Hand-over after the visit to the wholesale-market group

They clean long aisles at night and can't find enough drivers. They want an autonomous stand-on floor scrubber: it washes and dries the floor by itself, and a person can step up and drive it. We would build 200 a year.

What they need:
- 2,700 m² an hour, as cleaning width times speed.
- 75 litres of clean water, and 54 litres of dirty water before it calls for emptying.
- Two hours between charges at a full 2 kW, even with an aged battery. Their equipment is all 24 V.
- It passes a 1,100 mm doorway driving straight, and turns round in a 2.2 m aisle.
- Ramps of 6%, fully loaded.
- The goods lift takes 700 kg, with the water and a 120 kg operator aboard.
- A step of no more than 220 mm for the operator.
- A person pulls on the steering control with 300 N and on any handhold with 400 N. The front takes a 2,000 N push.

It must charge at their existing docks, which give 29 V and 50 A. Two spring contacts stand 58 mm apart, 686.5 mm above the floor, and reach 40 mm out toward the machine.

Floors are wet with detergent. People walk about while it works, some may be lying or crouching, and there are loading bays with open edges. It has to satisfy IEC 60335-2-72 and IEC 63327.

Works cost should stay under 15,000 euros, and the tooling has to pay for itself over about 1,000 machines. We are a sheet-metal and plastics shop with a small assembly crew. Our mould tools open in two halves, with no slides.

**Design reasoning**

**What the aisle, the ramp and the lift ask**

I budget 400 kg empty. With 75 kg of water and a 120 kg operator that is 595 kg, or 5.84 kN. A 6% ramp takes 350 N, and rolling at 2% another 117 N. At 1.1 m/s, 2,700 m² an hour needs a path of 682 mm.

**One wheel that drives and steers**

Two driven rear wheels would also turn tightly, but they need a second geared motor with its brake and a loaded castor in front. One driven, steered front wheel saves that motor and castor, though the rear wheels still need brakes.

It stands 1,000 mm ahead of the rear axle. Steered only to 60°, the machine would need more than 2.5 m to turn round. It therefore steers to 92° and can pivot about the middle of the rear axle. The front corner then sweeps 1,308 mm and the swung squeegee 641 mm, together 1.95 m.

The bought 750 W wheel drive has a 250 mm tyre. The ramp asks 467 N × 0.125 m = 58 N m, and it gives 70 rated. At its 160 N m peak the tyre pushes with 1.28 kN, 320 mm below the lower steering bearing. With 68 mm between bearing centres, the lower 6008 sees 7.3 kN, within its static rating of about 11 kN.

With half the empty mass on this wheel, 1.96 kN, turning on the spot takes about 0.6 × 1,960 × 0.03 = 35 N m. A 150 W servo through 16:1 and an 18-to-90-tooth gear pair gives 60. The drive's leads twist inside the hollow steering shaft.

**Scrubbing between the wheels**

A single disc of full width does not fit. Between the squeegee's swing hub and the swinging wheel drive there are 567 mm. Two 400 mm discs do fit, but side by side without overlap they leave a stripe. I stagger them 90 mm fore and aft, so that their tracks overlap by 8 mm and the path is 792 mm.

The deck weighs an estimated 48 kg and rests on its brushes, 235 N each. At a friction of 0.4 and a mean radius of 155 mm that is 15 N m, against 20 rated. It hangs on four parallel links 240 mm long. Lifting takes about 471 × 240 / 136 = 830 N of the actuator's 1,100 N. The actuator works through a slot, so the deck follows the floor by its own weight.

**Drying in a turn**

The squeegee is wider than the scrubbed path and trails on an arm that swings 30° each way on two ball bearings. Three castors set the blades' bend. If a foot presses the lifted beam down, the actuator's rear pin slides 20 mm against two springs, so the actuator takes no more than their pull.

A through axle would cross the suction hose. The rear wheels therefore run on stub axles in S355. With 1.94 kN on a wheel, 48 mm beyond the 25 mm journal's shoulder, the stress there is 61 MPa. This leaves room under a platform 200 mm high at its mat.

**Shells for 200 machines a year**

Injection tools for shells this large would not pay back, and welded steel tanks would add mass. Rotational moulding in HDPE suits the number: 9 mm walls for the tanks and 6 mm for the covers.

One U-shaped water tank is tempting. But pulled sideways the space between its legs is trapped, and pulled upward the side groove is. I make two side tanks joined by a balance hose. Draft lets them leave the core faces they shrink onto.

The vacuum motor can reach 16 kPa. On the recovery tank's 630 × 444 mm rear wall that is 4.5 kN, so two moulded tunnels prop the front and rear walls apart.

The crown, console pod and sensor bezels are injection moulded in ABS, because they need thin walls and, on most bezels, fixing ears. Side holes are drilled afterwards, so no tool needs a slide.

**Steel where the loads go**

The frame is a folded 6 mm pan between 8 mm cheeks, laser cut from S235, welded and powder coated. Deck and mast follow the same route; the squeegee arm is sawn from box section. The squeegee beam and skirt carriers are stainless 304, as they stand in detergent. Pins, shafts and the smaller hubs are turned. The steering gears are hobbed in 42CrMo4. The rear hubs are sand cast in A356, with rubber tyres cured on.

**Power, stopping and cables**

An aged pack at 80% capacity, used to 90%, must still give two hours. A 24 V, 240 Ah pack holds 5.76 kWh, and 5.76 × 0.8 × 0.9 / 2 = 2.07 h.

A scanner 160 mm above the floor watches 700 mm ahead of the safety edge at full speed, low enough to see someone lying down. Four cliff sensors watch for open edges. All of them, with the stop buttons and the edge, act through a two-channel safety relay on the brake and the drivers' torque-off inputs. At the 0.08 m/s docking creep the scanner's field is off, and the edge takes over.

The traction and steering leads run along the left of the battery and most safety sensor leads along the right. Leads to the deck and the safety sensors cross the floor through grommets, and the suction hose is a stretch hose.

**Building and servicing it**

The welded frame gets its wheels, bumper, steering, lift actuators and squeegee rocker first, then the bench-built deck with its links, the squeegee, tanks and skirts. Battery, body and recovery tank are lowered in from above. Electrics, console, mast and nose follow. Two knobs release the squeegee beam and two each skirt. A door in the knee wall opens to the electrics.

**Check against the brief**

- Output: met, 0.792 × 1.1 × 3,600 = 3,136 m² an hour.
- Clean water: about 75.8 L below the lower full switch, to be confirmed by filling. With that switch 750 mm above the floor, it would call at about 73 L, 2 L short. The two tanks take 0.115 L per millimetre there, so the full switches, the overflows, the fill valve and the lower edge of its pocket sit 24 mm higher: 73 + 24 × 0.115 = 75.8 L. In a fast fill the right tank's switch still calls well before that, so the filling instructions say to let the two tanks level out after the horn, then top up. About 8 L remain at the empty signal.
- Dirty water: 54 L at the switch, to be confirmed by filling. It is less than the clean water, so a full load may need an emptying stop.
- Running time: to be tested on a worn pack. The sum gives 2.07 h, only 3% over.
- Doorway: met, 994 mm over the squeegee's rollers. In a turn the squeegee reaches 627 mm to one side.
- Aisle: met, 1.95 m.
- Ramp: torque met with deck and squeegee raised, 58 of 70 N m. Scrubbing uphill adds their drag and is to be tested, as is grip on a wet ramp.
- Lift: 595 kg by budget, to be weighed.
- Step: met, 200 mm.
- Steering pull: about 420 N on each bridge screw, to be tested in the plastic inserts.
- Handhold: to be tested. Under a lengthwise pull the foot plate works at 120 MPa and its inserts see about 440 N each; a pull across puts about 1 kN on each.
- Front push: the posts work at about 10 MPa. The band and its cut-out plate are to be tested.
- Dock: met. The contacts match and lie 24 mm behind the safety edge, within the 40 mm reach.
- Standards: missed, as only one wheel brakes. Stopping within 700 mm after 0.15 s takes 673 N, a friction of 0.34, which a soapy floor may not give. Each rear wheel needs a spring-applied brake too, released by the safety relay; with all three braking, 673 / 5,840 = 0.12 is enough on the level, and (673 + 350) / 5,840 = 0.18 down a 6% ramp. Room at the hubs is to be worked out, and stopping on soap tested, on the ramp too. The other clauses of both standards are still to be worked through.
- Open edges: missed. The front cliff sensors see the floor 730 mm ahead of the drive wheel, only 30 mm more than the 700 mm stop, which needs the rear brakes. No sensor looks behind, where the machine may back at 0.08 m/s, so a rear pair must be added.
- Cost: not costed. Works cost and the tools' payback over 1,000 machines are to be worked out from quotes before release. The single wheel drive, the rotational moulds and the flat laser-cut parts serve it. Seven injection tools and the rear brakes work against it.

Some weak spots stay open. The debris basket is only pushed on and may shift about 5 mm in a hard sideways knock, so its collar needs a lock. The lifted squeegee, swung right over, has an estimated 4 mm of clearance, to be measured at both stops on the first machine. There are many screw sizes. Raw sheet edges and sharp ABS corners can cut hands, so all sheet is deburred before it is welded and coated, and the ABS tools get 0.5 mm radii wherever a hand can reach; both are drawn sharp.

**Open points**

The model that follows does not have these yet:
- Rear brakes: no release before they are in.
- Rear cliff sensors: the same holds for them.
- A lock on the debris basket's collar.

design.py (build123d, millimetres) builds the pieces and their assembly, and ends with product, the parts list, where each made piece names the folder of its shop programs. Its other words: bodies: what moves as one, the first standing still; joins: how the copies of a body hold; joints: a tree, each at 0 in the pose drawn; stops: copies that meet at the end of a range; loops: pins that close a linkage; couples: gears, screws, belts and cables; rolls: how it runs on the floor; springs: their two ends; cables: drawn only; order: each copy with the way it comes from, and how far; show: about six seconds of the product at work; along: threaded on before the wire is fixed; carries: the load of its use; yearly: how many are made in a year; spec: the ratings, loads, sizes and flows of such a product; drives: what moves each axis; tools: tool points with their payload. Part 1 of 6:

FILE: design.py
"""Autonomous stand-on floor scrubber: x forward, y left, z up, origin on the floor under the rear axle."""

from functools import cache
from math import acos, asin, atan2, cos, degrees, hypot, pi, radians, sin, sqrt, tan

from build123d import *


# ================================================================ sizes
# ---- skin
WALL, TANK_WALL = 6, 9  # of the rotational mouldings: covers, and tanks under water or vacuum
EDGE_R = 12  # their outside edges
BLEND_R = 55  # between the facets of body and nose
SEAM = 2
HALF_W = 385
INNER_Y = 246
BAND_Z, BELT_Z, TOP_Z, CROWN_Z = 305, 490, 1160, 1292
NOSE_X, NOSE_KNEE_Z, NOSE_LEAN = 1262, 645, 15.5
SHOULDER_Z, SIDE_LEAN = 845, 7
CORNER_X, CORNER_YAW = 1078, 32
CHEEK_AT, CHEEK_YAW, CHEEK_LEAN = (1082, -378, 666), 38, 22.5
BACK_X, BACK_KNEE_Z, BACK_TOP_X = 430, 720, 488
LEDGE_Z, LID_X, LID_Z, LID_FLAT_Y = 1122, (538, 914), (1127, 1172), 285
WAIST_Z, WAIST_W, WAIST_DEPTH = 780, 90, 15
SHOULDER_SLOPE = ((225, TOP_Z - SEAM), (-72, 1040))
SHOULDER_STEP, STEP_DEPTH, STEP_FLANK = ((262, 1147), (39, 996)), 16, 40
SILL_BEVEL, BEVEL = ((728, 487), (800, 330)), 20
CHEEK_BOSS, BOSS_HEIGHT, BOSS_FLANK, BOSS_BLEND = [(972, 1098), (1078, 790), (1140, 752), (1136, 850), (1072, 1092)], 15, 26, 30  # (x, z) on the facet
HOSE_X, HOSE_D, HOSE_BORE, HOSE_KNEE_Z, HOSE_KNEE_R, HOSE_LEAN, HOSE_RUN = 890, 46, 38, 770, 240, 36, 20
SILL_END_X, BAND_X = HOSE_X - 30, HOSE_X + 28
BAND_INNER_X, BAND_RISE, BAND_RISE_Y = 1195, 22, 148
CORE_DRAFT, BAND_PARTING_Z = 3, 440  # of the mould cores that the polyethylene shrinks onto; the band's halves meet at the height of its screws
KISS_AT, KISS_D, KISS_GAP, KISS_BLEND = ((30, 575), (266, 612)), (100, 44), 14, 2  # (x, z), mouth and tip of the cones that tie a side tank's two big walls together; the walls fuse across the gap
CROWN_BACK_X, CROWN_SCREW = (926, 982), (1062, 1190)
WHEEL_D, WHEEL_W, WHEEL_Y, ARCH_R = 300, 100, 272, 168

# Outlines from the side, as (x, z, corner radius)
SIDE_TANK = [(BACK_TOP_X - 4, TOP_Z - SEAM, 20), (*SHOULDER_SLOPE[0], 60), (*SHOULDER_SLOPE[1], 35), (-100, 840, 40), (-80, 795, 40), (-118, 745, 40),
             (-268, 208, 25), (0, 208), (0, 236), (262, 250, 30), (366, 364, 30), (732, 368, 40), (826, BAND_Z, 20), (SILL_END_X, BAND_Z, 16),
             (SILL_END_X, BELT_Z, 20), (BACK_X - 4, BELT_Z, 80), (BACK_X - 4, BACK_KNEE_Z, 300)]
SIDE_POCKET, POCKET_FLOOR_Y = [(48, 792, 22), (338, 792, 22), (348, 936, 22), (58, 940, 22)], INNER_Y + 5 * TANK_WALL
BODY_SIDE = [(BACK_X, BELT_Z, 80), (1400, BELT_Z), (1400, TOP_Z), (LID_X[1] + 10, TOP_Z, 16), (LID_X[1] + 8, LEDGE_Z, 8), (LID_X[0] - 4, LEDGE_Z, 12),
             (LID_X[0] - 8, TOP_Z, 16), (BACK_TOP_X, TOP_Z, 16), (BACK_X, BACK_KNEE_Z, 300)]

# Right halves of outlines from the front, as (y, z, corner radius)
NOSE_SEAM = [(-338, 612, 60), (-270, 738, 60), (-106, TOP_Z, 200), (-78, 1251, 22)]
NOSE_FOOT = [(-BAND_RISE_Y + 6, BELT_Z + BAND_RISE + SEAM, 11), (-BAND_RISE_Y - 18, BELT_Z + SEAM, 11), (NOSE_SEAM[0][0], BELT_Z + SEAM)]
WINDOWS = {"lamp": [(-49, 1150, 12), (-42, 1218, 14)], "camera": [(-73, 992, 16), (-75, 1102, 16)], "hatch": [(-122, 832, 20), (-76, 980, 16)],
           "dock": [(-49, 662, 11), (-57, 711, 11)], "slot": [(-120, 532, 11), (-88, 628, 11)]}
LIGHT = [(-310, 552, 12), (-162, 552, 20), (-122, 590, 11), (-310, 590, 12)]
LIGHT_SCREW, NOSE_SCREWS, DIMPLE, LIGHT_DIMPLE = (-328, 571), [(-53, 1130), (-162, 812)], (19, 8.9, 25), (12, 3, 62)  # floor, depth and flank
SEAM_X, SEAM_LOW_X, SEAM_STEP_Z, NOSE_BACK_X = 1075, 1112, 900, 1000  # how far back the nose's window reaches above and below a step, and its mould

# Openings of the body, right halves as (x, y, corner radius)
TANK_X, TANK_Y, TANK_Z = (590, 902), 315, (667, 1111)
TANK_PLAN = [(TANK_X[0], -TANK_Y, 40), (782, -TANK_Y, 60), (TANK_X[1], -215, 40)]
TANK_LOW, TANK_FALL, TANK_PAD_Y = (-205, -60), 3, 115  # the floor falls by this angle from both sides to the strip with the drain
TIE_AT, TIE_D, TIE_DRAFT = (110, 855), 70, 3  # (y, z) of two tunnels that prop the big walls against the vacuum
TANK_MOUTH, WELL_X = [(620, -215, 40), (820, -215, 40)], 555  # behind the tank the well lets the spigots pass, and a driver reach their clamps
SEAT_T, SEAT_BOLTS = 4, (80, 722)  # the seat that holds the tank against slosh and the vacuum's lift; y and z of its four screws
DRIP_T, DRIP_RIM, DRIP_DRAFT, DRIP_FOAM, DRIP_DRAIN = 2, 7, 5, 2, (572, -194)  # the tray that closes the well round the mouth: sheet, rim on the ledge, draft, foam under the rim, and its drain
GASKET_H, GASKET_BED, WELL_GAP, FLOOR_CUT, ROOF_CUT = 20, 2, 4, 15, 14
LID_RIBS, LID_RIB_R, LID_RIB_DEPTH = (-160, -80, 0, 80, 160), 30, 15  # y of the grooves that stiffen the lid's underside over the mouth
ROOF_NOTCH = [(985, -96, 20), (1200, -96)]
FLOOR_OPENING = [(512, -262, 30), (1010, -262, 30), (1056, -328, 30), (1300, -328)]
GRIP_AT, GRIP = (866, 1104), (120, 26)  # finger recess under the lid

# ---- frame
PAN_T, PAN_R, CHEEK_T, LUG_T, EAR_T, SHEET_T = 6, 8, 8, 8, 6, 5  # PAN_R: inside radius of bends in 6 mm steel
LEAD_IN, END_THREAD, SEAT_GRIP = 0.5, 20, 0.02  # chamfer of bores; depth of threads in shaft ends; interference of bearing seats
FRAME_Y = INNER_Y - CHEEK_T
FLOOR_Z, PLATFORM_Z, PLATFORM_X, FLOOR_END_X = 390, 194, (-250, 165), 1189
UNDER_Z = FLOOR_Z - PAN_T
CHEEK_OUTLINE = [(PLATFORM_X[0], PLATFORM_Z - PAN_T, 4), (-105, PLATFORM_Z - PAN_T, 20), (-50, 118, 30), (120, 118, 30), (350, 348, 40), (1150, 348, 8), (1150, 470, 8), (-165, 470, 30),
                 (PLATFORM_X[0], 220, 30)]  # at the back it ends with the platform, so that the lifted squeegee swings under it
TANK_BOLTS = [(-130, 400), *[(x, BAND_PARTING_Z) for x in (230, 560, 800, 960, 1120)]]  # (x, z); the last two hold the band
TANK_CREEP = 3  # each way in the slots of a tank's first, third and fourth screw, for its growth when warm
BODY_BOLTS, BODY_PEG_X, BODY_BOLT_Y, PEG_HOLE = (640, 770), 985, 295, 14  # the screws lie under the tank's well; two screw heads locate the front
AXLE_D, JOURNAL_D, AXLE_Y, WHEEL_SPAN = 35, 25, 174, 80  # 6205 bearings
RIM_D, WEB_Z, WHEEL_BOSS_D, BOSS_Z = 256, (76, 88), 80, -2
WHEEL_SPACER = (32, 26, WHEEL_SPAN - 30)  # outside, bore, length
WASHER = (32, 4)

# ---- steering and traction
STEER_X, STEER_RANGE, DRIVE_D, DRIVE_W = 1000, 92, 250, 80
FORK_T, FORK_Y, FORK_Z, FORK_R, DRIVE_PCD, MOTOR_D = 12, -48, 292, 88, 148, 120
FORK_HOLE, FORK_WAY_Z = 40.5, FORK_Z - 24  # for the shaft, and the height at which the motor's leads leave it
CLAMP_X, CLAMP, CLAMP_SPAN = STEER_X - 70, (14, 44, 36), 30  # holds the leads up off the tyre
BLOCK_Z, BLOCK_D, BLOCK_FLANGE, BLOCK_PCD = (312, 395), 90, (130, 12), 110
STEER_BEARING = (40, 68, 15)  # 6008
STEERING_SPACER, CIRCLIP_GROOVE = (50, 42, BLOCK_Z[1] - BLOCK_Z[0] - 2 * STEER_BEARING[2]), 1.85
MODULE, GEAR_TEETH, PINION_TEETH, BACKLASH = 2, 90, 18, 0.1
GEAR_Z, GEAR_BORE, GEAR_HUB_D, PINION_BORE, SHAFT_BORE = (402, 420), 35, 48, 14, 22
GEAR_KEY, PINION_KEY = (10, 8, 5, 3.3), (5, 5, 3, 2.3)  # DIN 6885: width, height, depth in the shaft, depth in the hub
PINION_Z, PINION_H = GEAR_Z[0] - 1, GEAR_Z[1] - GEAR_Z[0] + 2
SERVO_Y = MODULE * (GEAR_TEETH + PINION_TEETH) / 2
SERVO_Z, SERVO_SPAN, SERVO_PCD, STOP_R = 437, 78, 64, 75

# ---- lifts
LINK, LINK_R, LINK_PIVOT, LINK_PITCH, LINK_DROP, DECK_LIFT, LUG_Y = 240, 17, (795, 225), 80, 75, 80, 50
BUSH = (12, 14, 20, 1)  # bore, outside, flange, its thickness
PIVOT_GAP = 1.5  # a link lies in the middle of its shoulder screw's play
LINK_Y = LUG_Y + LUG_T + PIVOT_GAP
LINK_ANGLE = degrees(asin(LINK_DROP / LINK))
LINK_SWING = LINK_ANGLE + degrees(asin((DECK_LIFT - LINK_DROP) / LINK))
DECK_PIVOT = (LINK_PIVOT[0] - LINK * cos(radians(LINK_ANGLE)), LINK_PIVOT[1] - LINK_DROP)
CRANK, YOKE_AT, YOKE_TUBE = 138, 62, (25, 4)
CRANK_PIN = (LINK_PIVOT[0] - CRANK * sin(radians(LINK_SWING / 2)), LINK_PIVOT[1] + CRANK * cos(radians(LINK_SWING / 2)))
DECK_STROKE = 2 * (LINK_PIVOT[0] - CRANK_PIN[0])
RAM_Z, RAM_SHUT, EAR_Y, PIN_D = CRANK_PIN[1], 215, 10.5, 10
RAM_STROKES, RAM_OUT = (60, 25), (13, 17)  # of deck and squeegee, from end switch to end switch, and how far the rods stand out as drawn
DECK_FLOAT, SQUEEGEE_FLOAT = 20, 16  # slots for the rods' pins: deck and squeegee lie on the floor by their weight, and follow it and their wear
ROCKER_PIVOT, SWING_X, SWING_RANGE = (262, 165), 230, 30
DECK_RAM_X, SQUEEGEE_RAM_X = CRANK_PIN[0] - RAM_SHUT - RAM_OUT[0], ROCKER_PIVOT[0] + RAM_SHUT + RAM_OUT[1]
RELIEF, RELIEF_Y, RELIEF_L, LONG_EYE = 20, 38, 188, 16  # the squeegee's actuator hangs in a slot on two springs, so that a foot presses the lifted beam to the floor and bends nothing
FOOT_Z, SWING_D, SWING_HUB_D, SWING_STOP_R = 130, 25, 60, 58
SWING_BEARING, SWING_COLLAR, HUB_L = (SWING_D, 47, 12), (32, 3), 81  # 6005
SWING_SPACER, GUSSET_L = (32, 26, HUB_L - 2 * SWING_BEARING[2]), 95
SPINE, SPINE_R, SPINE_X = (50, 30, 2.5), 4, (-160, SWING_X - 18)
GUIDE_AT, GUIDE_D = (-20, 122), 74  # (x, z) of the ring that keeps the suction hose over the arm, clear of the wheels
ROLL_BUSH, ROLL_HUB_D, ROLL_HUB_L, PIN_GROOVE = (SWING_D, 28, 35, 14), 40, 37, (8, 1.05)  # as BUSH, with its length; DIN 6799 diameter and width
ROLL_GAP, ROLL_PLAY, ROLL_COLLAR, ROLL_SPIGOT = 0.7, 0.2, (30, 4), (24.8, 40)  # the beam rolls on a pin in the arm's end until its plate has closed the gap
SPRING_POSTS, SPRING_POST, POST_GROOVE = ((SWING_X - 8, 58), (70, 15)), (10, 26), (6, 20, 5)  # (x, y) on rocker and arm; diameter and height; neck, its height and width
SPRING_D, SPRING_WIRE, SPRING_CONE, SMALL_LOOP = 24, 3.2, 10, 12  # the centring springs' ends are coned down to loops of this bore

# ---- brush deck
BRUSH_X, BRUSH_Y, BRUSH_D, BRUSH_H = (607, 517), 196, 400, 62  # right and left disc, staggered so that their tracks overlap
DECK_X, DECK_Y, DECK_Z, DECK_T = (308, 816), 414, 104, 4
DECK_CORNER = [(DECK_X[0], 335), (330, 335), (400, DECK_Y)]  # cut away where the skirts curl in
BRUSH_SHAFT_D, BRUSH_KEY, BRUSH_PCD, HUB_H, GEARBOX_PCD, NOZZLE_R = 20, (6, 6, 3.5, 2.8), 92, 28, 116, 80
BRUSH_MAGNET, MAGNET_HOLE, LUG_HOLE = (15, 12), 15.1, 14  # three magnets hold a brush, three screw heads drive it
SKIRT_Y, CARRIER_T, BLADE_T, STRAP_T = 415, 5, 5, 2
SKIRT_WAY = [(850, -SKIRT_Y), (350, -SKIRT_Y, 130), (298, -SKIRT_Y + 36)]
SKIRT_Z, STRAP_Z, SKIRT_SCREWS = 108, 70, (25, 135, 245, 355, 450, 551)
SKIRT_KNOBS, ARM_T, POST_T = ((530, 164), (598, 164)), 6, 8
ARM_WAY, ARM_W, ARM_PITCH = [(490, 230), (690, 230, 100), (780, 166, 50), (830, 166)], 24, 38  # the upper arm's middle line in side view; the lower arm is the same
ARM_BUSH, ARM_STOP = (8, 10, 15), (532, 212)  # a screw's head between the arms lets a skirt rise 24 and sink 8

# ---- squeegee
SQUEEGEE_Y, BEAM_Z, BEAM_T, WALL_T, WALL_Z = 480, 78, 8, 5, 26
FRONT_ARC, REAR_ARC = (-297, 720), (-343, 690)  # (x in the middle, radius) of the blade seats
BLADE_Z, BEAM_STRAP_Z, BEAM_SCREWS, BLADE_NOTCHES = 69, (32, 68), 8, 9
PORT_X, PORT_H, KNOB_Y, PLATE_T = -320, 12, 100, 6
PORT_TUBE, PORT_Z = (35, 1.5), 12  # the port dips to this height, where the air is fast enough to lift the water
ROLLER_AT, ROLLER_D, ROLLER_H, ROLLER_BORE = (-152, 452), 90, 24.6, 10.2
CASTORS, CASTOR_D, CASTOR_TRAIL = [(-240, 0), (-340, 290), (-340, -290)], 40, 15  # each has room to swivel
CASTOR_SET, CASTOR_STEM = 10, 25  # the stems screw up and down to set the blades' bend and take up their wear
PLUG_T, PLUG_AT, PLUG_SQUEEZE = 8, 6, 0.3  # rubber plugs shut the ends of the suction channel

# ---- bumper
BUMPER_WAY = [(868, -414), (NOSE_X - 12, -336, 100), (NOSE_X - 12, 336, 100), (868, 414)]
BUMPER_Z, BUMPER_T, STRIP_T, STRIP_Z, STRIP_GROOVE_Z, EDGE_Z = (44, 150), 6, 10, (100, 150), 113, (40, 98)
BUMPER_SCREWS, BUMPER_CLEAR_R = (0, 210, 456, 644), 182  # along the band, from its middle
POST_X, POST_BOLTS = (931, 1069), ((945, 362), (1055, 362))
FOOT_X, FOOT_Y, FOOT_SCREWS, FOOT_T = (889, 1071), (224, 364), ((952, 1008), (254, 348)), 6  # the posts' feet, and x and y of their four screws
EDGE_DEPTH, EDGE_RAIL = 30, 6  # the safety edge's hollow profile stands well ahead of all that is hard
SCANNER_AT, SCANNER, SCANNER_HEAD, SCANNER_SPAN = (1203, -130), (70, 55), (56, 30), 56  # side and height of its case, diameter and height of its head
CLIFF_SIDE, CLIFF_Y, CLIFF_DIP = (900, 362), 120, 28  # two cliff sensors look down ahead of the rear tyres, two at the floor 730 ahead of the drive wheel
CLIFF_BRACKET_X, CLIFF_LEG, CLIFF_T, CLIFF_SPAN, HORN_D = (1160, FLOOR_END_X - 1), 80, 3, 44, 60

# ---- console
CONSOLE_T, CONSOLE_X, CONSOLE_Z, DASH_Z, CONSOLE_END_X = 2, 200, 1162, 1072, 478
DOOR_Y, DOOR_Z = 195, (515, 1020)
VENT_Z, BAFFLE = (650, 950), (180, 18, 45, 60)  # half width, depth, and reach above and below the middle of a vent
BRIDGE_X, BRIDGE_BOLTS, BRIDGE_Z, BRIDGE_T, BRACKET_T = (306, 476), (322, 438), 1122, 5, 6
COLUMN_BOLTS, SENSOR_WAY_D = [(392, 112), (456, 112)], 24  # beside the legs of the column bracket
SCREEN_FACE, SCREEN_HOLE, SCREEN_STUDS = (200, 116), (168, 100), (184, 60)  # a 7 inch panel
WHEEL_AT, WHEEL_TILT, HAND_D, GRIP_D, COLUMN = (345, 1336), 32, 322, 26, 135
POD_X, POD_Y, POD_Z, POD_LEAN, POD_SCREW = (292, 520), 168, 1283, 13, (412, 1192)
BRACKET_Y, COLUMN_HOLE, HINGE_TUBE, HINGE_SEAT, HINGE_GRIP = 96, 72, (25, 4), 24, 0.03
LID_PIVOT, LUG_SPAN, LID_LUG_R, LID_RANGE, HINGE_D, BARREL_D = (492, 1197), (105, 169), 25, 90, 20, 18
LUG_FOOT, LUG_SCREW_X, LUG_TAIL = 10, LID_X[0] + 34, LID_PIVOT[1] - CONSOLE_Z  # the open lid stands on its lugs' tails
HANDLE_Y, HANDLE_AT, HANDLE, HANDLE_TUBE = 290, 112, (130, 72, 32), (20, 2)  # span, height and bend radius
HANDLE_FOOT_T, REAR_LIGHT, SPOKE_TURN = 5, (-208, 246), 56

# ---- behind the covers
BATTERY_X, BATTERY_Y, BATTERY_H, CRADLE_T, CRADLE_Y = (545, 805), 198, 266, 3, 135
CRADLE_Z, BATTERY_PAD, STOP_T, STOP_H, STOP_TAB = TANK_Z[0] - SEAT_T - CRADLE_T, (30, 200, 6), 6, 60, (615, 735)  # foam pads press the battery down; two stops on the floor hold it sideways
ISOLATOR_AT, ISOLATOR_SIZE, ISOLATOR_SPAN = (15, 450), (70, 64, 50), 54  # (y, z) in the knee wall; side, depth and the boss that carries its handle
SOCKET_AT, SOCKET_D, SOCKET_SPAN = (105, 455), 40, 44  # the charge socket beside it
BATTERY_POSTS, CHARGE_POSTS, CHARGE_Z = (170, -170), (150, 176), (472, 560)  # y of minus and plus; heights of the rear and the front charge port
SUCTION_Y, AIR_Y, SPIGOT_Z, DRAIN_AT, SPIGOT_D, SPIGOT_BORE = 150, -120, 1065, (836, -170), 40, 32
SPIGOT_L, SPIGOT_TAIL = 32, 30
FULL_Z, EMPTY_AT, FILLED_AT = 1028, (268, 338), (228, 786)  # the level switches: in the recovery tank, and (x, z) low in the left tank and just under its overflow
FILLING_Z = 774  # the right tank's own full switch, under its pocket: the fill valve fills this tank faster than the balance hose passes the water on
VACUUM_AT, VACUUM_Z, VACUUM_PCD, SUCTION_X = (282, AIR_Y), FLOOR_Z + 20, 170, 262
TRAY_X, TRAY_T, TRAY_Z, TRAY_BOLTS = 418, 6, (500, 990), ((348, 560), (348, 950))
UNITS = {"Traction driver": (135, 575, 150, 110, 52), "Brush driver": (135, 705, 150, 110, 52), "Steering driver": (135, 820, 130, 80, 35),
         "Converter": (135, 920, 130, 70, 30), "Contactor": (-10, 660, 70, 70, 52), "Fuse holder": (-10, 522, 70, 40, 36), "Precharge resistor": (-105, 604, 66, 28, 26),
         "Vacuum relay": (-135, 660, 60, 44, 40), "Safety relay": (-62, 750, 150, 90, 40), "Branch fuses": (16, 850, 56, 40, 36)}  # y, z, width, height, depth
CONTACTOR_PITCH = 78  # the first of the two contactors hangs this far under the second
BOARD_AT, BOARD, BOARD_GAP = (-125, 900), (190, 110, 1.6), 10
BOARD_HOLES = [*[(u, v) for u in (-90, 90) for v in (-50, 50)], (6, 35), (-2, -17)]  # the last two bear the push on the plugs
OUTLET_AT, FEED_AT, PUMP_AT, STRAINER_AT, VALVE_X, FILL_AT, FILLER_AT = (224, 300), (186, 274), (382, -149), (263, -183), 432, (215, 836), (365, 296)
OVERFLOW_AT, OVERFLOW_Y, OVERFLOW_D = (307, 806), 212, (32, 25)  # (x, z) in each side tank, the hose's y, its outside and bore
BOSS, OVERFLOW_BOSS = (30, 42, 6), (40, 52, 6)  # a tank boss's hole, flange and its height: G1/2 and G1
SUMP_X, SUMP_Y = (-205, 207), 315  # drain plugs at each side tank's two low points
DUCT_X, DUCT, CHANNEL_Y = (520, 825), (25, 100), 220  # wiring ducts beside the battery
MAST_DEPTH, MAST_T, RIB_Y, RIB_T = 70, 4, 40, 5
COVER_WALL, BEZEL_WALL, DRAFT, POST_D, POST_THREAD = 3, 2.5, 1, 12, 9  # injection mouldings and the posts under their screws
MAST_Z, MAST_LOW_Y, MAST_BOLTS = (520, CROWN_Z - COVER_WALL), 130, ((1165, 536), (1165, 622))
LIDAR_X, LIDAR_D, LIDAR_H = 1042, 100, 92
CAMERA_X, CAMERA = 1176, (104, 76, 28)
LOW_CAMERA_SIZE, CAMERA_DIP = (90, 25, 25), 25  # it looks down through the hatch, and sees the floor from 0.6 m ahead of the bumper
WEDGE_Z, WEDGE_LEG, WEDGE_Y, WEDGE_T = (890, 924), 46, 40, 2  # its bracket: foot and knee on the mast
DOCK_X, CONTACT_SEAT, HATCH_MOUTH, HATCH_DEPTH = 1254, (8, 12), [(-57, 881, 12), (-57, 959, 12)], 16
CONTACT_SPAN, CONTACT_L, CONTACT_THREAD = 58, CONTACT_SEAT[1] + 0.5, 8
MARKER_SPAN, MARKER_SEAT, MARKER_PILOT = 68, 3.5, (2.2, 6.5)  # the rear lights' screws end in the tanks' walls
EAR, EAR_HOLE, PILOT_D, PANE_T = 8, 5.2, 3.2, 2

# ---- holes for cables
GROMMETS = {"Hose grommet": (60, 50, PAN_T), "Overflow grommet": (40, 33, PAN_T), "Large grommet": (44, 36, PAN_T), "Small grommet": (20, 14, PAN_T), "Mast grommet": (12, 8, MAST_T),
            "Console grommet": (16, 5, CONSOLE_T)}  # hole, bore and sheet
SNAP_BUSHES = {"Cable bush": (SHAFT_BORE, 19, 12), "Lead bush": (11, 7, MAST_T)}  # hole, bore and length
FLOOR_WAYS = [((450, -100), 44), ((450, 100), 44), ((1025, -218), 20), ((216, 74), 20), ((216, -74), 20), ((1025, 218), 20), ((527, DRIP_DRAIN[1]), 20)]  # (x, y), diameter
MAST_WAYS = {"low camera": (19, 866), "camera": (-6, 1030), "lamp": (6, 1170), "lidar": (0, 1252)}  # (y, z)
MAST_SLOT, LIDAR_WAY = (816, 58, 16), (LIDAR_X + 4, 0)  # height, length and width
DOCK_WAY_Z, TOE_WAY_Z, CHEEK_WAY, EDGE_WAY_Z = 682, 228, (200, 222), 70
PLUG_ROWS = {-44: {"drive supply": -73, "lights": -54, "pedal": -39, "squeegee": -24, "deck": -10, "valve": 3, "pump": 15, "vacuum": 30, "horn": 50, "computer": 67, "clean level": 79},
             28: {"supply": -50}, 44: {"converter": -72, "key": -54, "hand wheel": -38, "screen": -17, "dirty level": 0, "drives": 11, "safety": 28, "horn button": 46, "mat": 60, "service": 73}}
PLUGS = {name: (u, v) for v, row in PLUG_ROWS.items() for name, u in row.items()}  # on the board

SOCKET_HEADS = {3: (5.5, 2.5), 4: (7, 3), 5: (8.5, 4), 6: (10, 5), 8: (13, 6), 10: (16, 8)}  # ISO 4762: head and key
BUTTON_HEADS = {4: (7.6, 2.2, 2.5), 5: (9.5, 2.75, 3), 6: (10.5, 3.3, 4), 8: (14, 4.4, 5)}  # ISO 7380: head, height and key
PAN_HEADS = {2.9: (5.5, 2.4), 4.2: (8, 3.4)}  # ISO 7049: head and height
CLEAR = {3: 3.4, 4: 4.5, 4.2: 4.5, 5: 5.5, 6: 6.6, 8: 9, 10: 11}
PITCH = {3: 0.5, 4: 0.7, 5: 0.8, 6: 1, 8: 1.25, 10: 1.5, 12: 1.75, 18: 1, 21: 1.814, 22: 1.5, 33: 2.309}  # 21 is G1/2, 33 is G1
INSERT_D, INSERT_HEAD, INSERT_L, INSERT_THREAD, WASHER_T, PUSH_FIT = 18, 26, 17, 13, 1.6, 0.09


# ================================================================ tools of the drawing board
UP, DOWN, FORE, AFT = (0, 0, 1), (0, 0, -1), (1, 0, 0), (-1, 0, 0)
SIDES = (-1, 1)  # right, left
ON, UNDER = (Align.CENTER, Align.CENTER, Align.MIN), (Align.CENTER, Align.CENTER, Align.MAX)
CUT, KEEP = Mode.SUBTRACT, Mode.INTERSECT


def aim(point, direction):
    """A place whose z points the given way."""
    return Plane(tuple(point), z_dir=tuple(direction)).location


def lifted(places, by):
    return [at * Pos(0, 0, by) for at in places]


def ring(count, diameter, z=0.0, start=0.0):
    """Places on a bolt circle."""
    return [Rot(0, 0, start + 360 * k / count) * Pos(diameter / 2, 0, z) for k in range(count)]


def at_y(y):
    """The plane of a side view at that y; it faces right."""
    return Plane.XZ.offset(-y)


def outline(corners, plane=Plane.XY, inset=0.0):
    """A polygon of (u, v) or (u, v, corner radius), on a plane."""
    with BuildSketch() as flat:
        Polygon(*[c[:2] for c in corners], align=None)
        for c in corners:
            if len(c) > 2 and c[2]:
                fillet(flat.vertices().sort_by_distance((*c[:2], 0))[0], c[2])
        if inset:
            offset(amount=-inset, kind=Kind.INTERSECTION)
    face = flat.face()
    return plane * (face if face.normal_at().Z > 0 else -face)


def oblong(us, vs, radius=0):
    return [(us[0], vs[0], radius), (us[1], vs[0], radius), (us[1], vs[1], radius), (us[0], vs[1], radius)]


def centred(size, radius=0):
    return oblong((-size[0] / 2, size[0] / 2), (-size[1] / 2, size[1] / 2), radius)


def both_sides(half, axis=0):
    """An outline from one half of it, mirrored in its first or second coordinate."""
    return [*half, *[tuple(-v if k == axis else v for k, v in enumerate(c)) for c in reversed(half)]]


def beside(way, by):
    """The corners of a line that runs parallel to another, to its left."""
    points = [Vector(*c[:2]) for c in way]
    runs = [(b - a).normalized() for a, b in zip(points, points[1:])]
    moved = []
    for corner, point, a, b in zip(way, points, runs[:1] + runs, runs + runs[-1:]):
        point = point + Vector(UP).cross(a + b) * (by / (1 + a.dot(b)))
        moved.append((point.X, point.Y, corner[2] - by * (1 if a.cross(b).Z > 0 else -1) if len(corner) > 2 else 0))
    return moved


def sheet_section(way, a, b, plane=Plane.XY):
    """The edge view of a bent sheet that lies between a and b to the left of a line."""
    return outline(beside(way, a) + beside(way, b)[::-1], plane)


def line_of(way):
    with BuildLine() as line:
        FilletPolyline(*[c[:2] for c in way], radius=way[1][2])
    return line.wire()


def along(way, distances, z, by, outward=1):
    """Places on a bent strip: at distances from its start, by to its left, facing left (1) or right (-1)."""
    line = line_of(way)
    places = []
    for distance in distances:
        across = Vector(UP).cross(line % (distance / line.length))
        places.append(aim(line @ (distance / line.length) + across * by + Vector(0, 0, z), across * outward))
    return places


def bores(places, d, depth, above=0.0):
    """The solids that drilling takes away, down from each place."""
    return [Solid.make_cylinder(d / 2, depth + above, Plane(at).offset(-depth)) for at in places]


def turned(profile):
    """The section of a round piece, from (radius, z) corners."""
    return outline(profile, Plane.XZ)


def facet(point, yaw, lean):
    """A plane that faces right, is turned toward the front by yaw and tipped up by lean."""
    yaw, lean = radians(yaw), radians(lean)
    return Plane(point, x_dir=(cos(yaw), sin(yaw), 0), z_dir=(sin(yaw) * cos(lean), -cos(yaw) * cos(lean), sin(lean)))


def left(plane):
    """The same facet on the left side."""
    o, n = plane.origin, plane.z_dir
    return Plane((o.X, -o.Y, o.Z), z_dir=(n.X, -n.Y, n.Z))


def on_facet(plane, x=None, y=None, z=None):
    """The point of a plane that has the two given coordinates."""
    known = Vector(x or 0, y or 0, z or 0)
    free = Vector(x is None, y is None, z is None)
    return known + free * ((plane.origin - known).dot(plane.z_dir) / free.dot(plane.z_dir))


def creases(part, least=2, most=180, inside=False):
    """The outside edges, or the inside ones, at which the surface of a part turns by least to most degrees."""
    sides = {}
    for face in part.faces():
        for edge in face.edges():
            sides.setdefault(edge, []).append((face, edge))
    found = []
    for edge, pair in sides.items():
        if len(pair) == 2 and edge.length > 1e-3:
            a, b = (face.normal_at(edge @ 0.5) for face, _ in pair)
            if least < a.get_angle(b) < most and (a.cross(b).dot(pair[0][1] % 0.5) > 0) != inside:
                found.append(edge)
    return found


def gear_outline(teeth):
    """Involute teeth of 20 degrees, the first on +x, with the root that a hob leaves."""
    pitch = MODULE * teeth / 2
    base, tip, root = pitch * cos(radians(20)), pitch + MODULE, pitch - 1.25 * MODULE

    def half_angle(r):
        angle = acos(min(base / r, 1))
        return (pi * MODULE / 2 - BACKLASH) / (2 * pitch) + tan(radians(20)) - radians(20) - tan(angle) + angle

    def point(r, angle):
        return r * cos(angle), r * sin(angle)

    low = max(base, root + 0.3 * MODULE)
    radii = [low + (tip - low) * k / 4 for k in range(5)]
    foot = half_angle(low) + 0.35 * MODULE / root
    tooth = [Edge.make_three_point_arc(point(tip, -half_angle(tip)), (tip, 0), point(tip, half_angle(tip))), Edge.make_line(point(root, foot), point(root, 2 * pi / teeth - foot))]
    for s in SIDES:
        tooth.append(Edge.make_spline([point(r, s * half_angle(r)) for r in radii]))
        tooth.append(Edge.make_three_point_arc(point(low, s * half_angle(low)), point(root + 0.1 * MODULE, s * (half_angle(low) + 0.14 * MODULE / root)), point(root, s * foot)))
    return Face(Wire([edge.rotate(Axis.Z, 360 * k / teeth) for k in range(teeth) for edge in tooth]))


# ================================================================ datum planes and lines
SIDE = facet((0, -HALF_W, 0), 0, 0)
SHOULDER = facet((0, -HALF_W, SHOULDER_Z), 0, SIDE_LEAN)
CORNER = facet((CORNER_X, -HALF_W, 0), CORNER_YAW, 0)
CHEEK = facet(CHEEK_AT, CHEEK_YAW, CHEEK_LEAN)
CHIN = facet((NOSE_X, 0, 0), 90, 0)
BROW = facet((NOSE_X, 0, NOSE_KNEE_Z), 90, NOSE_LEAN)
MAST, MAST_LOW = BROW.offset(-MAST_DEPTH), CHIN.offset(-MAST_DEPTH)  # the mast's front faces
HOSE_PLANE = facet((0, -HALF_W - 2, BELT_Z), 0, 1.5)
DASH = facet((CONSOLE_X + (CONSOLE_Z - DASH_Z) / 2, 0, (CONSOLE_Z + DASH_Z) / 2), -90, 45)
HAND_WHEEL = facet((WHEEL_AT[0], 0, WHEEL_AT[1]), -90, 90 - WHEEL_TILT)
COLUMN_SEAT, POD_DECK = HAND_WHEEL.offset(-COLUMN), HAND_WHEEL.offset(35 - COLUMN)
POD_SIDE = facet((0, -POD_Y, CONSOLE_Z), 0, POD_LEAN)
SLOPE = Vector(SHOULDER_SLOPE[1][0] - SHOULDER_SLOPE[0][0], 0, SHOULDER_SLOPE[1][1] - SHOULDER_SLOPE[0][1]).normalized()


def hose_way(start, run):
    """The drain hose's line up the right side, from a height above the belt line to a run past the knee."""
    with BuildLine(HOSE_PLANE) as way:
        Line((HOSE_X, start), (HOSE_X, HOSE_KNEE_Z - BELT_Z))
        knee = JernArc((HOSE_X, HOSE_KNEE_Z - BELT_Z), (0, 1), HOSE_KNEE_R, HOSE_LEAN)
        PolarLine(knee @ 1, run, direction=knee % 1)
    return way.wire()


def beam_way(arc, half_width=SQUEEGEE_Y):
    """A blade seat of the squeegee, from its right end to its left: an arc with short straight ends."""
    middle, radius = arc
    angle = asin((half_width - 20) / radius)
    apex = middle - radius * (1 / cos(angle) - 1)
    end = apex + half_width * tan(angle)
    return [(end, -half_width), (apex, 0, radius), (end, half_width)]


def beam_stations(arc, count, margin):
    length = line_of(beam_way(arc)).length
    return [margin + (length - 2 * margin) * k / (count - 1) for k in range(count)]


def on_mast(y, z, back=0.0):
    """A place on the mast's front, or back behind it, that faces forward."""
    plane = (MAST if z > NOSE_KNEE_Z else MAST_LOW)
    return Plane(on_facet(plane, y=y, z=z), plane.x_dir, plane.z_dir).offset(-back).location


def on_brow(y, z):
    return Plane(on_facet(BROW, y=y, z=z), BROW.x_dir, BROW.z_dir).location


def post(seat, base):
    """The place, length and mitre of a post that runs from under a cover's screw to the face that it is welded on."""
    top = seat.offset(-COVER_WALL)
    lean = top.z_dir.dot(base.z_dir)
    return Plane(top.origin, top.z_dir * lean - base.z_dir, top.z_dir).location, (top.origin - base.origin).dot(base.z_dir) / lean, degrees(acos(lean))


def flipped(places):
    return [at * Rot(180, 0, 0) for at in places]


# ================================================================ places of the copies
DRIVE_AXLE = Plane((STEER_X, 0, DRIVE_D / 2), x_dir=FORE, z_dir=(0, -1, 0)).location
SERVO = Pos(STEER_X, SERVO_Y, SERVO_Z)
STOP_ANGLE = STEER_RANGE + 2 * degrees(asin(SOCKET_HEADS[8][0] / 2 / STOP_R))
SWING_STOP_ANGLE = SWING_RANGE + degrees(asin((PLATE_T + SOCKET_HEADS[8][0]) / 2 / SWING_STOP_R))
YOKE_CENTRE = (LINK_PIVOT[0] - YOKE_AT * cos(radians(LINK_ANGLE)), LINK_PIVOT[1] - YOKE_AT * sin(radians(LINK_ANGLE)))
PLATE_Z = BEAM_Z + PLATE_T
SPINE_TOP = BEAM_Z - ROLL_GAP
SPINE_Z = SPINE_TOP - SPINE[1]
KNOB_X, PORT = PORT_X + 7, Pos(PORT_X, 0, BEAM_Z)
HUB_Z = (FOOT_Z - SWING_COLLAR[1] - HUB_L, FOOT_Z - SWING_COLLAR[1])
ROLL = aim((SPINE_X[0], 0, SPINE_Z + SPINE[1] / 2), AFT)
ROLL_HUB = ROLL * Pos(0, 0, ROLL_COLLAR[1] + ROLL_PLAY + BUSH[3])
ROLL_PIN_L = ROLL_COLLAR[1] + ROLL_HUB_L + 2 * (ROLL_PLAY + BUSH[3])
ROLL_CORNER = (SPINE[0] / 2 - SPINE_R, SPINE[1] / 2 - SPINE_R)
ROLL_RANGE = round(degrees(asin((ROLL_CORNER[1] + ROLL_GAP) / hypot(*ROLL_CORNER)) - atan2(*ROLL_CORNER[::-1])), 2)
POSTS = [aim((x, s * y, z), way) for (x, y), z, way in zip((*SPRING_POSTS, (SQUEEGEE_RAM_X + RELIEF_L, RELIEF_Y)), (FOOT_Z, SPINE_TOP, UNDER_Z), (DOWN, UP, DOWN)) for s in SIDES]  # rocker, arm, floor
POST_NECKS = [at.position for at in lifted(POSTS, POST_GROOVE[1])]
SPRING_ENDS = [POST_NECKS[k:4:2] for k in (0, 1)]
RELIEF_ENDS = [[neck, Vector(SQUEEGEE_RAM_X, neck.Y, RAM_Z)] for neck in POST_NECKS[4:]]
RELIEF_PIN = aim((SQUEEGEE_RAM_X, 0, RAM_Z), (0, 1, 0))
GUIDE = aim((GUIDE_AT[0] + PLATE_T / 2, 0, GUIDE_AT[1]), FORE)
ARM_Y = SKIRT_Y + CARRIER_T + PIVOT_GAP
ARM_PIVOTS = [aim((x, s * (SKIRT_Y + CARRIER_T), z - k * ARM_PITCH), (0, s, 0)) for s in SIDES for k in (0, 1) for x, z in (ARM_WAY[0], ARM_WAY[-1])]
ARM_STOP_RUNS = [(ARM_STOP[0] - ARM_WAY[0][0], rise) for rise in (ARM_STOP[1] - ARM_WAY[0][1] + ARM_PITCH, ARM_WAY[0][1] - ARM_STOP[1])]  # from the lower and the upper arm's pivot
ARM_RANGE = [round(s * degrees(atan2(rise, along_x) - asin((ARM_W + SOCKET_HEADS[6][0]) / 2 / hypot(along_x, rise))), 2) for s, (along_x, rise) in zip(SIDES, ARM_STOP_RUNS)]
REAR_SEAT = line_of(beam_way(REAR_ARC))
END_PLUGS = along(beam_way(REAR_ARC), (PLUG_AT, REAR_SEAT.length - PLUG_AT), 0, 0, -1)
CHANNEL_W = round(line_of(beam_way(FRONT_ARC)).distance_to(END_PLUGS[0].position), 1)
WHEELS = [aim((0, s * WHEEL_Y, WHEEL_D / 2), (0, s, 0)) for s in SIDES]
BRUSHES = [Pos(x, s * BRUSH_Y, 0) * Rot(0, 0, 90 + 90 * s) for x, s in zip(BRUSH_X, SIDES)]
BRUSH_MOTOR = aim((-58, -50, 88), (0, -1, 0))  # on its gearbox
RAMS = [Pos(DECK_RAM_X, 0, RAM_Z), Pos(SQUEEGEE_RAM_X, 0, RAM_Z) * Rot(0, 0, 180)]
RAM_PINS = [aim((x, -EAR_Y - EAR_T, RAM_Z), (0, -1, 0)) for x in (DECK_RAM_X, CRANK_PIN[0], ROCKER_PIVOT[0])]
LINK_PIVOTS = [aim((x, s * (LUG_Y + LUG_T), z + k * LINK_PITCH), (0, s, 0)) for k in (0, 1) for s in SIDES for x, z in (LINK_PIVOT, DECK_PIVOT)]
ROCKER_PIVOTS = [aim((ROCKER_PIVOT[0], s * (LUG_Y - PIVOT_GAP), ROCKER_PIVOT[1]), (0, s, 0)) for s in SIDES]
ROLLERS = [Pos(ROLLER_AT[0], s * ROLLER_AT[1], BEAM_Z) for s in SIDES]
HANDLES = [Plane(Vector(SHOULDER_SLOPE[0][0], s * HANDLE_Y, SHOULDER_SLOPE[0][1]) + SLOPE * HANDLE_AT, x_dir=SLOPE, z_dir=Vector(0, 1, 0).cross(SLOPE)).location for s in SIDES]
HINGES = [aim((LID_PIVOT[0], s * (LUG_SPAN[0] - 1), LID_PIVOT[1]), (0, s, 0)) for s in SIDES]
REAR_LIGHTS = [Plane((REAR_LIGHT[0], s * HALF_W, REAR_LIGHT[1]), x_dir=FORE, z_dir=(0, s, 0)).location for s in SIDES]
SPIGOTS, DRAIN = [facet((TANK_X[0], y, SPIGOT_Z), -90, 0).location for y in (SUCTION_Y, AIR_Y)], aim((*DRAIN_AT, TANK_Z[0]), DOWN)
OUTLETS = [aim((x, s * INNER_Y, z), (0, -s, 0)) for (x, z), s in ((OUTLET_AT, -1), (OUTLET_AT, 1), (FEED_AT, -1))]
TOE, BELLY = SIDE_TANK[7], SIDE_TANK[8:10]
BELLY_PLANE = Plane((BELLY[0][0], 0, BELLY[0][1]), z_dir=(BELLY[1][1] - BELLY[0][1], 0, BELLY[0][0] - BELLY[1][0]))
SUMPS = [at for s in SIDES for at in (aim((SUMP_X[0], s * SUMP_Y, TOE[1]), DOWN), aim(on_facet(BELLY_PLANE, x=SUMP_X[1], y=s * SUMP_Y), BELLY_PLANE.z_dir))]
BOSSES = [aim((EMPTY_AT[0], INNER_Y, EMPTY_AT[1]), (0, -1, 0)), facet((FILL_AT[0], -POCKET_FLOOR_Y, FILL_AT[1]), 0, 0).location,
          aim((FILLED_AT[0], INNER_Y, FILLED_AT[1]), (0, -1, 0)), aim((TANK_X[0], 0, FULL_Z), AFT), *SUMPS,
          aim((FILLED_AT[0], -INNER_Y, FILLING_Z), (0, 1, 0))]  # the fourth is in the recovery tank
LEVEL_SWITCHES, FILL_VALVE = lifted([BOSSES[k] for k in (0, 3, 2, -1)], BOSS[2]), BOSSES[1] * Pos(0, 0, BOSS[2])
OVERFLOW_BOSSES = [Plane((OVERFLOW_AT[0], s * INNER_Y, OVERFLOW_AT[1]), x_dir=DOWN, z_dir=(0, -s, 0)).location for s in SIDES]
OVERFLOWS, OVERFLOW_OUT = lifted(OVERFLOW_BOSSES, OVERFLOW_BOSS[2]), INNER_Y - OVERFLOW_BOSS[2] - OVERFLOW_Y
DRIP_FLOOR_Z, DRIP_RIM_Z = TANK_Z[1] + DRIP_T, LEDGE_Z + DRIP_FOAM
VACUUM_FEET = [Pos(*VACUUM_AT) * at for at in ring(3, VACUUM_PCD, FLOOR_Z)]
PUMP, STRAINER = (Pos(*at, UNDER_Z) * Rot(0, 180, 0) for at in (PUMP_AT, STRAINER_AT))
VALVE = Pos(VALVE_X, 0, DECK_Z) * Rot(0, 0, 45)
PEDAL = Pos(95, -120, PLATFORM_Z) * Rot(0, 0, 90)
ISOLATOR, SOCKET = facet((CONSOLE_X + CONSOLE_T, *ISOLATOR_AT), -90, 0).location, facet((CONSOLE_X + CONSOLE_T, *SOCKET_AT), -90, 0).location
SCANNER_SEAT = Pos(*SCANNER_AT, BUMPER_Z[1] - SHEET_T)
CLIFF_FACE = facet((CLIFF_BRACKET_X[0], 0, UNDER_Z - CLIFF_T), 90, -CLIFF_DIP)  # of the bracket's leg
HORN = CLIFF_FACE.location * Pos(0, HORN_D / 2 + 4 - CLIFF_LEG, 0)
CLIFF_SEATS = [CLIFF_FACE.location * Pos(s * CLIFF_Y, 14 - CLIFF_LEG, 0) for s in SIDES] + [Pos(CLIFF_SIDE[0], s * CLIFF_SIDE[1], BUMPER_Z[1] - SHEET_T) * Rot(0, 180, 90) for s in SIDES]
CABLE_CLAMP = Pos(CLAMP_X, 0, FORK_Z) * Rot(0, 180, 90)
SCREEN, KEY_SWITCH, SENSOR_WAY = DASH.location, DASH.location * Pos(-150, 0, 0), Pos(COLUMN_SEAT.offset(-36).origin.X, 0, CONSOLE_Z)
LIGHT_SEAT = Plane(on_facet(CORNER, y=LIGHT_SCREW[0], z=LIGHT_SCREW[1]), z_dir=CORNER.z_dir).offset(-LIGHT_DIMPLE[1])
NOSE_SEATS = lifted([on_brow(s * y, z) for y, z in NOSE_SCREWS for s in SIDES], -DIMPLE[1])
STANDOFF = int(MAST_DEPTH - DIMPLE[1] - WALL)  # a stock length, which leaves 0.1 for the moulding's untooled inside
CROWN_SEAT, POD_SEAT = (Plane(on_facet(plane, x=x, z=z), z_dir=plane.z_dir) for plane, (x, z) in ((CHEEK, CROWN_SCREW), (POD_SIDE, POD_SCREW)))
CROWN_POSTS = [post(CROWN_SEAT, MAST), post(left(CROWN_SEAT), MAST)]
POD_POSTS = [post(POD_SEAT, at_y(-BRACKET_Y)), post(left(POD_SEAT), left(at_y(-BRACKET_Y)))]
CAMERA_AT = facet((CAMERA_X - CAMERA[2], 0, sum(c[1] for c in WINDOWS["camera"]) / 2), 90, 0).location

LAMP_FLOOR = facet((on_facet(BROW, y=0, z=WINDOWS["lamp"][1][1]).X - 16, 0, sum(c[1] for c in WINDOWS["lamp"]) / 2), 90, 0).location
HATCH_FLOOR = Plane(on_facet(BROW.offset(-HATCH_DEPTH), y=0, z=sum(c[1] for c in HATCH_MOUTH) / 2), BROW.x_dir, BROW.z_dir).location
DOCK_FACE = facet((DOCK_X, 0, sum(c[1] for c in WINDOWS["dock"]) / 2), 90, 0).location
WEDGE = facet(on_mast(0, WEDGE_Z[1]).position, 90, -CAMERA_DIP)
LOW_CAMERA, COMPUTER = WEDGE.location * Pos(0, WEDGE_LEG - 14, WEDGE_T), on_mast(0, 755)
SLOT_ROOF_Z = WINDOWS["slot"][1][1] - 0.5
SLOT_LIDAR = on_mast(0, SLOT_ROOF_Z - 14, -BEZEL_WALL)
BEZEL_SCREWS = {"lamp": (54, 1184), "camera": (84, 1047), "hatch": (110, 906), "dock": (64, 686), "slot": (70, 594)}  # (y, z) on the mast


def on_tray(y, z):
    return facet((TRAY_X, y, z), -90, 0).location


def pair(at, span, z=0.0):
    return [at * Pos(s * span / 2, 0, z) for s in SIDES]


def square(at, span, z=0.0):
    return [at * Pos(s * span / 2, t * span / 2, z) for s in SIDES for t in SIDES]


UNIT_AT = {name: [on_tray(y, z - k * CONTACTOR_PITCH) for k in range(1 + (name == "Contactor"))] for name, (y, z, *_) in UNITS.items()}


# Screws by their job: (standard, thread, length, places); a place is where the head bears, and its z points out of the hole
SCREWS = {
    "Wheel screw": ("ISO4762", 8, 20, lifted(WHEELS, 2 + WHEEL_SPAN + WASHER[1])),
    "Block screw": ("ISO4762", 8, 16, [Pos(STEER_X, 0) * at for at in ring(6, BLOCK_PCD, FLOOR_Z)]),
    "Steering stop": ("ISO4762", 8, 16, [Pos(STEER_X, 0) * Rot(0, 0, s * STOP_ANGLE) * Pos(STOP_R, 0, FLOOR_Z) for s in SIDES]),
    "Gear stop": ("ISO4762", 8, 16, [aim((STEER_X + STOP_R, 0, GEAR_Z[0]), DOWN)]),
    "Drive screw": ("ISO4762", 8, 25, [DRIVE_AXLE * at for at in ring(6, DRIVE_PCD, FORK_T - FORK_Y)]),
    "Servo screw": ("ISO7380", 6, 16, flipped([SERVO * at for at in ring(4, SERVO_PCD, -SHEET_T, 45)])),
    "Pinion screw": ("ISO7380", 6, 12, [aim((STEER_X, SERVO_Y, GEAR_Z[0] - 2.6), DOWN)]),
    "Bracket screw": ("ISO4762", 6, 12, [Pos(STEER_X + s * (SERVO_SPAN + 24), SERVO_Y + y, FLOOR_Z + SHEET_T) for s in SIDES for y in (-20, 30)]),
    "Swing stop": ("ISO4762", 8, 8, flipped([Pos(SWING_X, 0) * Rot(0, 0, 180 + s * SWING_STOP_ANGLE) * Pos(SWING_STOP_R, 0, FOOT_Z) for s in SIDES])),
    "Swing screw": ("ISO7380", 8, 20, [aim((SWING_X, 0, HUB_Z[0] - WASHER[1]), DOWN)]),
    "Roll screw": ("ISO7380", 8, 20, [ROLL * Pos(0, 0, ROLL_PIN_L + WASHER[1])]),
    "Clamp screw": ("ISO4762", 5, 45, pair(CABLE_CLAMP, CLAMP_SPAN, CLAMP[2])),
    "Gearbox screw": ("ISO7380", 8, 16, flipped([b * at for b in BRUSHES for at in ring(4, GEARBOX_PCD, DECK_Z - DECK_T, 45)])),
    "Hub screw": ("ISO4762", 8, 20, flipped(lifted(BRUSHES, BRUSH_H - WASHER[1]))),
    "Brush lug": ("ISO4762", 8, 12, flipped([b * at for b in BRUSHES for at in ring(3, BRUSH_PCD, BRUSH_H, 60)])),
    "Valve screw": ("ISO4762", 4, 8, pair(VALVE, 56, 4)),
    "Right skirt screw": ("ISO7380", 5, 12, along(SKIRT_WAY, SKIRT_SCREWS, (SKIRT_Z + STRAP_Z) / 2, CARRIER_T + BLADE_T + STRAP_T)),
    "Front blade screw": ("ISO7380", 5, 12, along(beam_way(FRONT_ARC), beam_stations(FRONT_ARC, BEAM_SCREWS, 60), sum(BEAM_STRAP_Z) / 2, -BLADE_T - STRAP_T, -1)),
    "Rear blade screw": ("ISO7380", 5, 12, along(beam_way(REAR_ARC), beam_stations(REAR_ARC, BEAM_SCREWS, 60), sum(BEAM_STRAP_Z) / 2, BLADE_T + STRAP_T)),
    "Bumper screw": ("ISO7380", 6, 16, along(BUMPER_WAY, sorted({line_of(BUMPER_WAY).length / 2 + s * d for s in SIDES for d in BUMPER_SCREWS}), 125, -STRIP_T, -1)),
    "Post screw": ("ISO4762", 10, 16, [aim((x, s * (FRAME_Y - CHEEK_T), z), (0, -s, 0)) for s in SIDES for x, z in POST_BOLTS]),
    "Foot screw": ("ISO7380", 8, 25, [Pos(x, s * y, BUMPER_Z[1] + FOOT_T) for s in SIDES for x in FOOT_SCREWS[0] for y in FOOT_SCREWS[1]]),
    "Cliff screw": ("ISO4762", 4, 8, [at for seat in CLIFF_SEATS for at in pair(seat, CLIFF_SPAN, 4)] + pair(HORN, HORN_D + 16, 4)),
    "Cliff bracket screw": ("ISO4762", 5, 8, [aim((CLIFF_BRACKET_X[1] - 10, s * CLIFF_Y / 2, UNDER_Z - CLIFF_T), DOWN) for s in SIDES]),
    "Scanner screw": ("ISO7380", 4, 12, [at for k, at in enumerate(square(SCANNER_SEAT, SCANNER_SPAN, SHEET_T)) if k != 1]),  # the fourth corner lies in the plate's opening
    "Isolator screw": ("ISO7380", 5, 10, square(ISOLATOR, ISOLATOR_SPAN, CONSOLE_T) + square(SOCKET, SOCKET_SPAN, CONSOLE_T)),
    "Seat screw": ("ISO4762", 8, 16, [aim((x + s * SEAT_T, t * SEAT_BOLTS[0], SEAT_BOLTS[1]), (s, 0, 0)) for x, s in zip(TANK_X, SIDES) for t in SIDES]),
    "Skirt stop": ("ISO4762", 6, 6, [aim((ARM_STOP[0], s * (SKIRT_Y + CARRIER_T), ARM_STOP[1]), (0, s, 0)) for s in SIDES]),
    "Tank screw": ("ISO7380", 8, 16, [aim((x, s * FRAME_Y, z), (0, -s, 0)) for s in SIDES for x, z in TANK_BOLTS]),
    "Bridge screw": ("ISO7380", 8, 16, [aim((x, s * (INNER_Y - BRIDGE_T), BRIDGE_Z), (0, -s, 0)) for s in SIDES for x in BRIDGE_BOLTS]),
    "Tray screw": ("ISO7380", 8, 16, [aim((x, s * (INNER_Y - TRAY_T), z), (0, -s, 0)) for s in SIDES for x, z in TRAY_BOLTS]),
    "Body screw": ("ISO4762", 8, 16, [Pos(x, s * BODY_BOLT_Y, BELT_Z + WALL + WASHER_T) for s in SIDES for x in BODY_BOLTS]),
    "Body peg": ("ISO4762", 8, 10, [Pos(BODY_PEG_X, s * BODY_BOLT_Y, BELT_Z) for s in SIDES]),
    "Handle screw": ("ISO7380", 8, 16, [at for h in HANDLES for at in pair(h, 70, HANDLE_FOOT_T)]),
    "Lug screw": ("ISO4762", 8, 20, [Pos(LUG_SCREW_X, s * (sum(LUG_SPAN) / 2 + y), LID_Z[1] + LUG_FOOT + WASHER_T) for s in SIDES for y in (-15, 15)]),
    "Cradle screw": ("ISO4762", 6, 10, [Pos(x, s * 100, FLOOR_Z + CRADLE_T) for x in (BATTERY_X[0] - 26, BATTERY_X[1] + 26) for s in SIDES]),
    "Pump screw": ("ISO4762", 5, 10, pair(PUMP, 84, 4) + pair(STRAINER * Rot(0, 0, 90), 70, 4)),
    "Vacuum screw": ("ISO4762", 6, 10, lifted(VACUUM_FEET, VACUUM_Z - FLOOR_Z + 4)),
    "Unit screw": ("ISO4762", 5, 10, [at for name, places in UNIT_AT.items() for place in places for at in pair(place, UNITS[name][2] + 12, 3)]),
    "Board screw": ("ISO4762", 3, 6, [on_tray(*BOARD_AT) * Pos(*hole, BOARD_GAP + BOARD[2]) for hole in BOARD_HOLES]),
    "Console screw": ("ISO7380", 5, 8, [Pos(x, s * y, CONSOLE_Z) for s in SIDES for x, y in [(x, INNER_Y - 28) for x in BRIDGE_BOLTS] + COLUMN_BOLTS] + [Pos(CONSOLE_X - 15, s * 180, FLOOR_Z + CONSOLE_T) for s in SIDES]),
    "Door screw": ("ISO7380", 5, 8, [aim((CONSOLE_X - CONSOLE_T, s * (DOOR_Y + 12), z), AFT) for s in SIDES for z in (DOOR_Z[0] + 20, DOOR_Z[1] - 20)]),
    "Column screw": ("ISO4762", 6, 12, [COLUMN_SEAT.location * at for at in ring(4, 72, 6, 45)]),
    "Hand wheel screw": ("ISO4762", 8, 20, [HAND_WHEEL.offset(-52).location]),
    "Pod screw": ("ISO7380", 5, 10, [POD_SEAT.location, left(POD_SEAT).location]),
    "Pedal screw": ("ISO4762", 5, 10, pair(PEDAL, 104, 4)),
    "Mast screw": ("ISO4762", 8, 16, [aim((x, s * (RIB_Y + RIB_T + WASHER_T), z), (0, s, 0)) for s in SIDES for x, z in MAST_BOLTS]),
    "Standoff screw": ("ISO4762", 6, 12, flipped(lifted(NOSE_SEATS, DIMPLE[1] - MAST_DEPTH - MAST_T))),
    "Bezel screw": ("ISO7380", 4, 8, [on_mast(s * y, z, -BEZEL_WALL) for y, z in BEZEL_SCREWS.values() for s in SIDES]),
    "Camera screw": ("ISO4762", 4, 8, flipped(pair(CAMERA_AT, 45, -BEZEL_WALL))),
    "Low camera screw": ("ISO4762", 4, 8, flipped(pair(LOW_CAMERA, 36, -WEDGE_T))),
    "Wedge screw": ("ISO4762", 4, 6, pair(on_mast(0, WEDGE_Z[0] + 12), 2 * WEDGE_Y - 20, WEDGE_T)),
    "Contact screw": ("ISO4762", 5, 8, flipped(pair(DOCK_FACE, CONTACT_SPAN, -CONTACT_L - 1))),
    "Slot lidar screw": ("ISO4762", 3, 8, flipped(pair(SLOT_LIDAR, 30, -BEZEL_WALL))),
    "Computer screw": ("ISO4762", 4, 8, pair(COMPUTER, 172, 3)),
